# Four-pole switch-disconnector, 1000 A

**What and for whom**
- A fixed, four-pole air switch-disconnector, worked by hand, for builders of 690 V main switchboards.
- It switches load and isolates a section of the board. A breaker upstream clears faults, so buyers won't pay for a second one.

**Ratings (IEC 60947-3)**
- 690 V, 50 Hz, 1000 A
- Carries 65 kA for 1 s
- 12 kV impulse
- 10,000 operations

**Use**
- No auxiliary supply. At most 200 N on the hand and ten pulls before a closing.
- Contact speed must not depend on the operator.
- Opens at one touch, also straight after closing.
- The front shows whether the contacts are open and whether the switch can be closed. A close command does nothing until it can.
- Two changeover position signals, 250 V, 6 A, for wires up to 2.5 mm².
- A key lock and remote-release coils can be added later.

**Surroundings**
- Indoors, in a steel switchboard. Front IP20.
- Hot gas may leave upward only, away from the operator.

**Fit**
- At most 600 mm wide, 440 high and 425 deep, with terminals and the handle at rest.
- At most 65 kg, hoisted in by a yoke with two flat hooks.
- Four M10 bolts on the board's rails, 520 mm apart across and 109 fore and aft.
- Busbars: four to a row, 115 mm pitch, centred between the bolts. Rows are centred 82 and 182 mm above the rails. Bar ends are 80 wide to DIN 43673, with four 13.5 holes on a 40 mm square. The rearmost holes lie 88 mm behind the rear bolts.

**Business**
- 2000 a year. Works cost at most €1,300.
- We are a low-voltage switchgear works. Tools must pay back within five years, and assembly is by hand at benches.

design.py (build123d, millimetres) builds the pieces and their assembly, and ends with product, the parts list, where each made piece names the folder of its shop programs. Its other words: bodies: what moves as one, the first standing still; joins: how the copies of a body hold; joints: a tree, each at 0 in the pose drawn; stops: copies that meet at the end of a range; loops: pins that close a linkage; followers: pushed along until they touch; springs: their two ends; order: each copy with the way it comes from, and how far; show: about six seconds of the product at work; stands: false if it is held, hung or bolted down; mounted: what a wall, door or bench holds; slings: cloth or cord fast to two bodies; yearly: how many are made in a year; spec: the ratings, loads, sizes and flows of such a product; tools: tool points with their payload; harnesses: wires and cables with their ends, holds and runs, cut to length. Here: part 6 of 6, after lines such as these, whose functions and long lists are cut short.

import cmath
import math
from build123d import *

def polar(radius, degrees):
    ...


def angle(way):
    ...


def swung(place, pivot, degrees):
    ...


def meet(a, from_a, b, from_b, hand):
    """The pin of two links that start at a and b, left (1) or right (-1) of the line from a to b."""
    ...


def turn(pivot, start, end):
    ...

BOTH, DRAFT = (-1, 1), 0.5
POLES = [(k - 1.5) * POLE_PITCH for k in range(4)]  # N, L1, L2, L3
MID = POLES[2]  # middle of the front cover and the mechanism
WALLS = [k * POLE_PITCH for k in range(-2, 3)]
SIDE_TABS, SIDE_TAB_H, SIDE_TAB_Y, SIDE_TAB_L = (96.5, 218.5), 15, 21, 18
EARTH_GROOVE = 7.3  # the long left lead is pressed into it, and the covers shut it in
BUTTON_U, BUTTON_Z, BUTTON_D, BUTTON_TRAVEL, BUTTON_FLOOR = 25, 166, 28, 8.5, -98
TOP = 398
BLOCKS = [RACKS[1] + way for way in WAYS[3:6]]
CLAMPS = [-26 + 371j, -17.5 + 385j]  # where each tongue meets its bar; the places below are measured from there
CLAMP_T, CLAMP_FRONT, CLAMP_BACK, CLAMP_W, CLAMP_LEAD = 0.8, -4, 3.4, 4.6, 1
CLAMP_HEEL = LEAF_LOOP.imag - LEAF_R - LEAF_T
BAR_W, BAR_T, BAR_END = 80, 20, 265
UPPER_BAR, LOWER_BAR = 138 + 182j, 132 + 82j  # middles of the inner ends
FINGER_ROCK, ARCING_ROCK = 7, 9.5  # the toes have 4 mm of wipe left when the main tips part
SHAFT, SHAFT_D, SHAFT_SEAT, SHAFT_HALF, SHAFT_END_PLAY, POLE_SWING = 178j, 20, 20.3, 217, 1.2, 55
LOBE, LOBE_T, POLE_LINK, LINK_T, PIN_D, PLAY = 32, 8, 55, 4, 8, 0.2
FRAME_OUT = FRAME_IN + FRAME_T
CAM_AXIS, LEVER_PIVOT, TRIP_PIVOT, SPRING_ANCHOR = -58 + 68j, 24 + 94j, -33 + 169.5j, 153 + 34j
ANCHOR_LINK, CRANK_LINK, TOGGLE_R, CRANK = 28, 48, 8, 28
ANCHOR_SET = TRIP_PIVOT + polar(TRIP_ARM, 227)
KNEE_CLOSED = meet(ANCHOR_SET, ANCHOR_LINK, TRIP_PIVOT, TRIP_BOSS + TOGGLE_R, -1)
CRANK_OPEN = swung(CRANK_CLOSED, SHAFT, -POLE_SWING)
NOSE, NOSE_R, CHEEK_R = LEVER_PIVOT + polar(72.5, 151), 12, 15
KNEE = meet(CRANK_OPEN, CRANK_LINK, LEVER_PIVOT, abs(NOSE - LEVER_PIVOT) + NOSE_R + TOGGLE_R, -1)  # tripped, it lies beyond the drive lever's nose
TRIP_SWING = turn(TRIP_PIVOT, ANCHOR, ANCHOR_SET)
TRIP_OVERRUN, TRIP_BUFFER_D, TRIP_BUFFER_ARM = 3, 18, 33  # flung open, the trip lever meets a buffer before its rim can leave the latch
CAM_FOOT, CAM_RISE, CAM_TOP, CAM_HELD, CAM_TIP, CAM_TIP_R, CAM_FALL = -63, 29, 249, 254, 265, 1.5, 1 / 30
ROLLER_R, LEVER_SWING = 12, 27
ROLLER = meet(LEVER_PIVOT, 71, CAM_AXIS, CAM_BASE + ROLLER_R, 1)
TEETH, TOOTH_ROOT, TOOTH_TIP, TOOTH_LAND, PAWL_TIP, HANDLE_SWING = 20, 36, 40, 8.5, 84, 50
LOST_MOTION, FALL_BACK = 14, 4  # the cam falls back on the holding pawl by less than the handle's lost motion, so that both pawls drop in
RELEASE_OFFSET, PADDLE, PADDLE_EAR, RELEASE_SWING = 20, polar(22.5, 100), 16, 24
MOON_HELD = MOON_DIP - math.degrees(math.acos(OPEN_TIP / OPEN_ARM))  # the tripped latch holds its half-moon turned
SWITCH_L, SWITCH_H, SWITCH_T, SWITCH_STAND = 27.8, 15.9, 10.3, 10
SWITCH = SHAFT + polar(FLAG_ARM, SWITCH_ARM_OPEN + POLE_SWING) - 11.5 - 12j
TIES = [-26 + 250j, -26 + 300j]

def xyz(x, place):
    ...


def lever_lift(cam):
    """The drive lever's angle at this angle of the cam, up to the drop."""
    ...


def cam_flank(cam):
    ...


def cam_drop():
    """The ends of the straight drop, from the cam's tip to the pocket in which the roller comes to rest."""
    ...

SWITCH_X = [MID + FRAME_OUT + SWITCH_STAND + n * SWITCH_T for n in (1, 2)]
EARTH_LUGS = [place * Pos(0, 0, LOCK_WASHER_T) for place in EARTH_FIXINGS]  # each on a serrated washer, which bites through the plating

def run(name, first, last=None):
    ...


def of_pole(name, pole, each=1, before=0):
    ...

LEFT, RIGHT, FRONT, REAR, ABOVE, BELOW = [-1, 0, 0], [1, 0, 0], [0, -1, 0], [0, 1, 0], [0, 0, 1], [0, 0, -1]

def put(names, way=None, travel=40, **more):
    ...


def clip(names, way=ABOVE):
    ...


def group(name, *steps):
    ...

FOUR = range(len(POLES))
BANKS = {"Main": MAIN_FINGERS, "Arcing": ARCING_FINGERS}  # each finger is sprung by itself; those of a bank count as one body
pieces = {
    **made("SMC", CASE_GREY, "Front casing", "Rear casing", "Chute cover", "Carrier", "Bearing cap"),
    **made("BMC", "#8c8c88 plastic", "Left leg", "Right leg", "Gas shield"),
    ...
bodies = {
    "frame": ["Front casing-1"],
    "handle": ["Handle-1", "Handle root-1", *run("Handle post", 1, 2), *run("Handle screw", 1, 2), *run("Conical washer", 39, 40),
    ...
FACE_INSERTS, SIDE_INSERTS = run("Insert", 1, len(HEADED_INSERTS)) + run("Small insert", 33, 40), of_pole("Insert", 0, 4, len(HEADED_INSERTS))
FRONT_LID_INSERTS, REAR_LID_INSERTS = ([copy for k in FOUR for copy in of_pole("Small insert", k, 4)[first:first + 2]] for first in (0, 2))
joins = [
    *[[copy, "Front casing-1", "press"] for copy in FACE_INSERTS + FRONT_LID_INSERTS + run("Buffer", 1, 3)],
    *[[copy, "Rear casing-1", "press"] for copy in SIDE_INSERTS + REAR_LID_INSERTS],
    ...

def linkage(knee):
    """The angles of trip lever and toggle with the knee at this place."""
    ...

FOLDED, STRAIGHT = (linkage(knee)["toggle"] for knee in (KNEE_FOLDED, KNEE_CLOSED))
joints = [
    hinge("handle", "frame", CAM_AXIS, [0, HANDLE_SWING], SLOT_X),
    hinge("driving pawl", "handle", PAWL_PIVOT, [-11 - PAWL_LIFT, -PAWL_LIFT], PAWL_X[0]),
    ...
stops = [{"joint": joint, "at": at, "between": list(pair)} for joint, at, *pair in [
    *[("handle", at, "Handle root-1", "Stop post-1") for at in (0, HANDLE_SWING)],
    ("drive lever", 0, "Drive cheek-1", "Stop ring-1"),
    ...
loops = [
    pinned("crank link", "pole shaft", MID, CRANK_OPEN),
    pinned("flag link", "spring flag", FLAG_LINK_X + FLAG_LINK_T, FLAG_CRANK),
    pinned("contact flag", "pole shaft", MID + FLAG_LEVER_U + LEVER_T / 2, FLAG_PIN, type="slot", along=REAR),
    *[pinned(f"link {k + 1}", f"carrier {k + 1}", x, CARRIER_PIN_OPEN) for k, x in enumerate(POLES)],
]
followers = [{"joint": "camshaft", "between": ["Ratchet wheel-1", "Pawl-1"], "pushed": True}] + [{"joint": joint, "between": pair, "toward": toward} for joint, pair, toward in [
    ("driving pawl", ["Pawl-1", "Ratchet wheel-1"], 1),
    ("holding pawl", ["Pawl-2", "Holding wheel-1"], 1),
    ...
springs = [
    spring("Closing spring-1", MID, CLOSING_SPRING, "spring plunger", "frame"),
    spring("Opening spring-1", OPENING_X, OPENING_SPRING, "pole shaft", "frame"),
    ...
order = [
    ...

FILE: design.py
    # each clamp has its lead welded on before it is laid into the open block
    *[group(f"terminal {n}", put(f"Terminal block-{n}"), *[put(run(name, 2 * n - 1, 2 * n), LEFT) for name in ("Terminal clamp", "Terminal spring")],
            put(f"Terminal lid-{n}", LEFT)) for n in (1, 2, 3)],
    group("cover", put("Front cover-1"), put(run("Cover sleeve", 1, 4), REAR), put("Blanking plate-1", REAR, 130),
          put(["Lock blank-1", "Counter blank-1", "Name plate-1", "Rating label-1", "Warning label-1"], FRONT)),
    group("strip", put("Cover strip-1"), put(run("Cover sleeve", 5, 6), REAR)),
    put("Front casing-1"), put(FACE_INSERTS + run("Tapping insert", 1, 12) + run("Buffer", 1, 3), FRONT), put(FRONT_LID_INSERTS, ABOVE),
    put("@welded shaft", FRONT), put(run("Bearing cap", 1, 3), FRONT), put(run("Washer", 16, 21), FRONT), put(run("Bearing screw", 1, 6), FRONT),
    put(["Terminal carrier-1", *run("Tray rail", 1, 2)], FRONT), put(run("Pan screw", 35, 40), FRONT, 90),
    put([f"@moving contact {k + 1}" for k in FOUR], REAR, 130), put(run("Link pin", 5, 6), RIGHT, 22), put(run("Link pin", 7, 8), LEFT, 22), clip(run("Small clip", 5, 8), FRONT),
    put("@mechanism", FRONT, 220), put("Link pin-9", LEFT, 70), put("Small clip-9", xyz(0, polar(1, 105)), 150),
    *[put(of_pole(name, k, 3, before), path=[[0, -16.5, 0], [24 * s, 0, 0], [0, -110, dip]]) for k, (s, dip) in enumerate(((-1, -40), (1, 0)))
      for name, before in (("Conical washer", 32), ("Frame screw", 0))],
    put(["Damper body-3", "Damper rod-3"], ABOVE, 80), put("Damper nut-3", ABOVE), put("Opening spring-1", FRONT),
    group("rear half", put("Rear casing-1"), put(SIDE_INSERTS[:2], LEFT), put(SIDE_INSERTS[2:], RIGHT), put(REAR_LID_INSERTS, ABOVE),
          put([f"@fixed contact {k + 1}" for k in FOUR], FRONT, 180), put(run("Conical washer", 1, 8), REAR), put(run("Block screw", 1, 8), REAR)),

    put("@rear half", REAR, 180), put(run("Washer", 1, 15) + run("Conical washer", 9, 16), REAR, 80), put(run("Casing bolt", 1, 15) + run("Block screw", 9, 16), REAR, 190),
    put([f"@chute {k + 1}" for k in FOUR], ABOVE, 110), put(run("Chute baffle", 1, 4), ABOVE), put(run("Chute cover", 1, 4), path=[[0, 0, 15], [0, 10, 0], [0, 0, 100]]), put(run("Pan screw", 1, 16), ABOVE),
    put("Left side plate-1", LEFT), put(run("Side screw", 1, 2), LEFT), put("Serial label-1", RIGHT), put("Right side plate-1", RIGHT), put(run("Side screw", 3, 4) + ["Side label-1"], RIGHT),
    put(run("Earth sleeve", 1, 2), FRONT, 25), put(run("Earth lock washer", 1, 4), FRONT, 8), put(run("Earth screw", 1, 2) + run("Bonding screw", 1, 2), FRONT, 30),
    put("Accessory tray-1", LEFT, 72), put("Accessory tray-2", RIGHT, 72),
    put(run("Switch spacer", 1, 2), RIGHT), put(["Auxiliary switch-1", "Switch lever-1"], RIGHT), put(["Auxiliary switch-2", "Switch lever-2"], RIGHT), put(run("Switch screw", 1, 2), RIGHT),
    put("@controls", FRONT), put(run("Small screw", 1, 4), FRONT), put("@pump", RIGHT, 60), clip("Large clip-5"), put("Handle spring-1", xyz(0, polar(1, 127))),
    put("Terminal rack-1", FRONT), put("Terminal rack-2", FRONT), put(run("Rack screw", 1, 2), FRONT), *[put(f"@terminal {n}", FRONT) for n in (1, 2, 3)],
    put("@cover", FRONT, 130), put("@strip", FRONT), put(run("Washer", 22, 25), FRONT), put(run("Cover screw", 1, 4), FRONT),
    put("Side cover-1", FRONT, 60), put(run("Pan screw", 33, 34), FRONT, 60),
]


def knee_on_lever(lever, centre, link_length, hand):
    """Where the knee, on a link about this centre, lies on the drive lever's nose or on the flank behind it."""
    nose = swung(NOSE, LEVER_PIVOT, lever)
    knee = meet(centre, link_length, nose, KNEE_REACH, hand)
    outward = polar(1, angle(nose - LEVER_PIVOT) - math.degrees(math.acos((CHEEK_R - NOSE_R) / abs(nose - LEVER_PIVOT))))
    if angle((knee - nose) / outward) > 0:
        return knee
    lean = math.degrees(math.acos((((nose - centre) / outward).real + KNEE_REACH) / link_length))
    return min((centre + outward * polar(link_length, s * lean) for s in BOTH), key=lambda place: abs(place - knee))


def on_cam(lever):
    return min(max(1.02 * lever, 0), LEVER_SWING)


def charging(cam):
    """At this angle of the cam, the reset spring has folded the knee down as far as the retreating lever lets it."""
    crank = swung(CRANK_OPEN, SHAFT, 0.3)
    folded = meet(ANCHOR_SET, ANCHOR_LINK, crank, CRANK_LINK, -1)
    knee = sorted((KNEE, knee_on_lever(lever_lift(cam), crank, CRANK_LINK, -1), folded), key=lambda place: place.imag)[1]
    return {"drive lever": on_cam(lever_lift(cam)), **linkage(knee)}


def stroke(cam):
    """One pull: the driving pawl meets a tooth and turns the cam on to this angle. As the handle returns, the cam rests on the holding pawl, or runs on past its top."""
    rest = cam - FALL_BACK if cam < CAM_TOP else CAM_HELD
    pull = [{"move": {"handle": handle, **charging(cam - HANDLE_SWING + handle)}, "seconds": seconds, "steady": True}
            for handle, seconds in ((LOST_MOTION - FALL_BACK, 0.06), (HANDLE_SWING / 2, 0.14), (HANDLE_SWING, 0.16))]
    return pull + [{"move": {"handle": 0, "camshaft": rest, **charging(rest)}, "seconds": 0.25}]


def drop(lever):
    """The roller runs over the cam's tip and down its drop, and the lever throws the knee toward centre."""
    (tip, heel), roller = cam_drop(), swung(ROLLER, LEVER_PIVOT, lever) - CAM_AXIS
    way, corner, apart = angle(tip - heel), turn(tip, cam_flank(CAM_TIP - 1), heel), CAM_TIP_R + ROLLER_R
    crest = swung(tip, 0, -way) + CAM_TIP_R * (1j - 1 / math.tan(math.radians(corner / 2)))  # the middle of the tip's round, with the drop laid level
    if abs(roller) > abs(crest - apart * 1j):
        cam = angle(roller) - way - angle(meet(0, abs(roller), crest, apart, -1))
    else:
        cam = angle(roller) - way - math.degrees(math.asin((crest.imag - apart) / abs(roller)))
    return {"move": {"camshaft": cam % 360, "drive lever": on_cam(lever), **linkage(knee_on_lever(lever, ANCHOR_SET, ANCHOR_LINK, 1)), **(TOES_LIFTED if lever < 10 else {})}, "seconds": 0.05, "steady": True}


KNEE_REACH = NOSE_R + TOGGLE_R + PLAY
TOES_LIFTED = {f"arcing fingers {k + 1}": ARCING_ROCK + 0.2 for k in FOUR}  # rocked from their toes on to their main tips, as far as when the toggle passes centre
show = [
    *[step for n in range(1, 8) for step in stroke(n * (HANDLE_SWING - LOST_MOTION))],
    {"move": {"opening shaft": -MOON_HELD, **charging(CAM_HELD)}, "seconds": 0.2},
    {"move": {"close button": BUTTON_TRAVEL, "closing shaft": 2 - RELEASE_SWING, **charging(CAM_HELD)}, "seconds": 0.3},
    {"move": {"camshaft": CAM_TIP, "drive lever": on_cam(lever_lift(CAM_TIP))}, "seconds": 0.06, "steady": True},
    *[drop(lever) for lever in (25, 23, 20.5, 17.5, 14, 11, 8, 5, 2.5, 0.5)],
    {"move": {"camshaft": 360 + CAM_FOOT, "drive lever": 0, **linkage(KNEE_CLOSED), **TOES_LIFTED}, "seconds": 0.06, "steady": True},
    {"move": {"camshaft": 360, "closing shaft": 0, **TOES_LIFTED}, "seconds": 0.2, "steady": True},
    {"move": {"close button": 0, **TOES_LIFTED}, "seconds": 0.4},
    {"move": {"open button": BUTTON_TRAVEL, **TOES_LIFTED}, "seconds": 0.5},
    {"move": {"trip lever": TRIP_SWING - 6, "toggle": STRAIGHT, **TOES_LIFTED}, "seconds": 0.05},
    {"move": {"trip lever": -TRIP_OVERRUN, "toggle": STRAIGHT}, "seconds": 0.15},
    {"move": {"trip lever": -TRIP_OVERRUN, "toggle": 4}, "seconds": 0.12},  # the knee slips past the nose while the trip lever lies on its buffer
    {"move": linkage(KNEE), "seconds": 0.08},
    {"move": {"open button": 0, "opening shaft": 0}, "seconds": 0.3},
]

# Main circuit: 690 V, 1000 A, by busbars. Nothing is driven, and there is no control supply.
# At the 143 kA peak of a 65 kA fault each of the eight main tips carries 17.9 kA, and 95 N blows it off. Its springs press it on with 73 N or more,
# and the current loop with 150 N: 7 N/mm on the 34 mm tail and on half of the braid outweigh that on the 32 mm from pin to tip.
# The same loop pushes a carrier forward with 5.6 kN, and an upper conductor upward with 6.9 kN.
# Signal circuit: the switchboard's own 250 V, 6 A at most, through two changeover contacts that the pole shaft works
# Earth: through the feet or an M6 hole of either side plate; a lead of 16 mm2 bonds each of them to the mechanism
TABS = {"common": (-16 - 9j, FRONT), "break": (4.5 + 21.9j, ABOVE), "make": (-1.5 + 21.9j, ABOVE)}
SIGNALS = [(n, tab) for n in (1, 2) for tab in TABS]
TAB_LEADS, CLAMP_LEADS = (115, 52, 52, 120, 56, 60), (90, 96, 90, 98, 90, 100)
harness = {
    "name": "Auxiliary contacts", "after": "Rack screw-2",
    "ends": {
        **{f"{tab}{n}": {"on": f"Auxiliary switch-{n}", "by": "spade 4.8", "at": xyz(SWITCH_X[n - 1] - SWITCH_T / 2, SWITCH + TABS[tab][0]), "out": TABS[tab][1]} for n, tab in SIGNALS},
        **{f"clamp{n + 1}": {"on": f"Terminal clamp-{n + 1}", "by": "weld", "at": xyz(BLOCKS[n // 2] - 0.2, CLAMPS[n % 2] + complex(CLAMP_LEAD, CLAMP_HEEL - CLAMP_T)), "out": BELOW, "after": f"Terminal clamp-{n + 1}"} for n in range(6)},
    },
    "holds": {f"tie{n}": {"tie": "Right frame plate-1", "at": xyz(MID + FRAME_OUT + 3.6, at), "along": ABOVE} for n, at in enumerate(TIES, 1)},
    "runs": [*[[f"{tab}{n}", length, "tie1"] for (n, tab), length in zip(SIGNALS, TAB_LEADS)], ["tie1", 52, "tie2"],
             *[["tie2", length, f"clamp{n}"] for n, length in enumerate(CLAMP_LEADS, 1)]],
    "wires": [[f"{tab} {n}", f"{tab}{n}.1", f"clamp{k}.1", "0.75 mm2 grey", 6] for k, (n, tab) in enumerate(SIGNALS, 1)],
}
earth_bonds = [{
    "name": f"{hand} earth bond", "after": f"Earth screw-{n + 1}",
    "ends": {"frame": {"on": f"{hand} frame plate-1", "by": "ring M6", "at": list(EARTH_LUGS[n + 2].position), "out": [s * 0.8, 0, -0.6], "row": FRONT},
             "foot": {"on": f"Earth screw-{n + 1}", "by": "ring M6", "at": list(EARTH_LUGS[n].position), "out": [-s, 0, 0], "row": FRONT}},
    "holds": holds,
    "runs": [["frame", *way, "foot"]],
    "wires": [[f"PE {hand.lower()}", "frame.1", "foot.1", "16 mm2 green-yellow"]],
} for n, (hand, s, holds, way) in enumerate((
    ("Left", -1, {"groove": {"by": "Front casing-1", "at": [WALLS[1], EARTH_GROOVE / 2 + 1, SIDE_TABS[0]], "along": LEFT}}, (115, "groove", 110)),
    ("Right", 1, {}, (102,))))]

product = {
    "name": "Four-pole fixed air switch-disconnector, 1000 A",
    "yearly": 2000,
    "pieces": pieces, "bodies": bodies, "joins": joins, "joints": joints, "loops": loops, "followers": followers, "springs": springs,
    "slings": [[f"{bank} shunt-{k + 1}", "frame", f"{bank.lower()} fingers {k + 1}"] for k in FOUR for bank in BANKS],  # limp copper braids, which never come taut
    "stops": stops, "order": order, "show": show,
    "stands": False, "mounted": ["Left side plate-1", "Right side plate-1"],
    "harnesses": [harness, *earth_bonds],
    "spec": {
        "grams": 56000,
        "size": [None, None, TOP], "volts": 690, "amps": 1000, "hz": 50, "ka": 65, "bil_kv": 12, "watts_lost": 100, "cooling": "AN", "ip": 20,
        "mates": [[copy, "bar end 80"] for name in ("Upper conductor", "Lower conductor") for copy in run(name, 1, 4)],
        "swap": {"pull": FRONT, "grip": "Right side plate-1", "release": "busbar and foot bolts", "live": False, "tools": True},
        "work": [{"drive": "handle", "by": "hand", "out": "camshaft", "travel": HANDLE_SWING - LOST_MOTION, "newtons": 23500},
                 {"drive": "close button", "by": "finger", "out": "closing shaft", "travel": 22},
                 {"drive": "pole shaft", "by": "spring", "out": "carrier 1", "travel": 17}],
        "loads": [{"joint": "handle", "newtons": 250}, {"on": "Upper conductor-2", "newtons": 6900, "way": ABOVE, "at": xyz(POLES[1], complex((UPPER_BAR.real + BAR_END) / 2, UPPER_BAR.imag))}],
    },
}
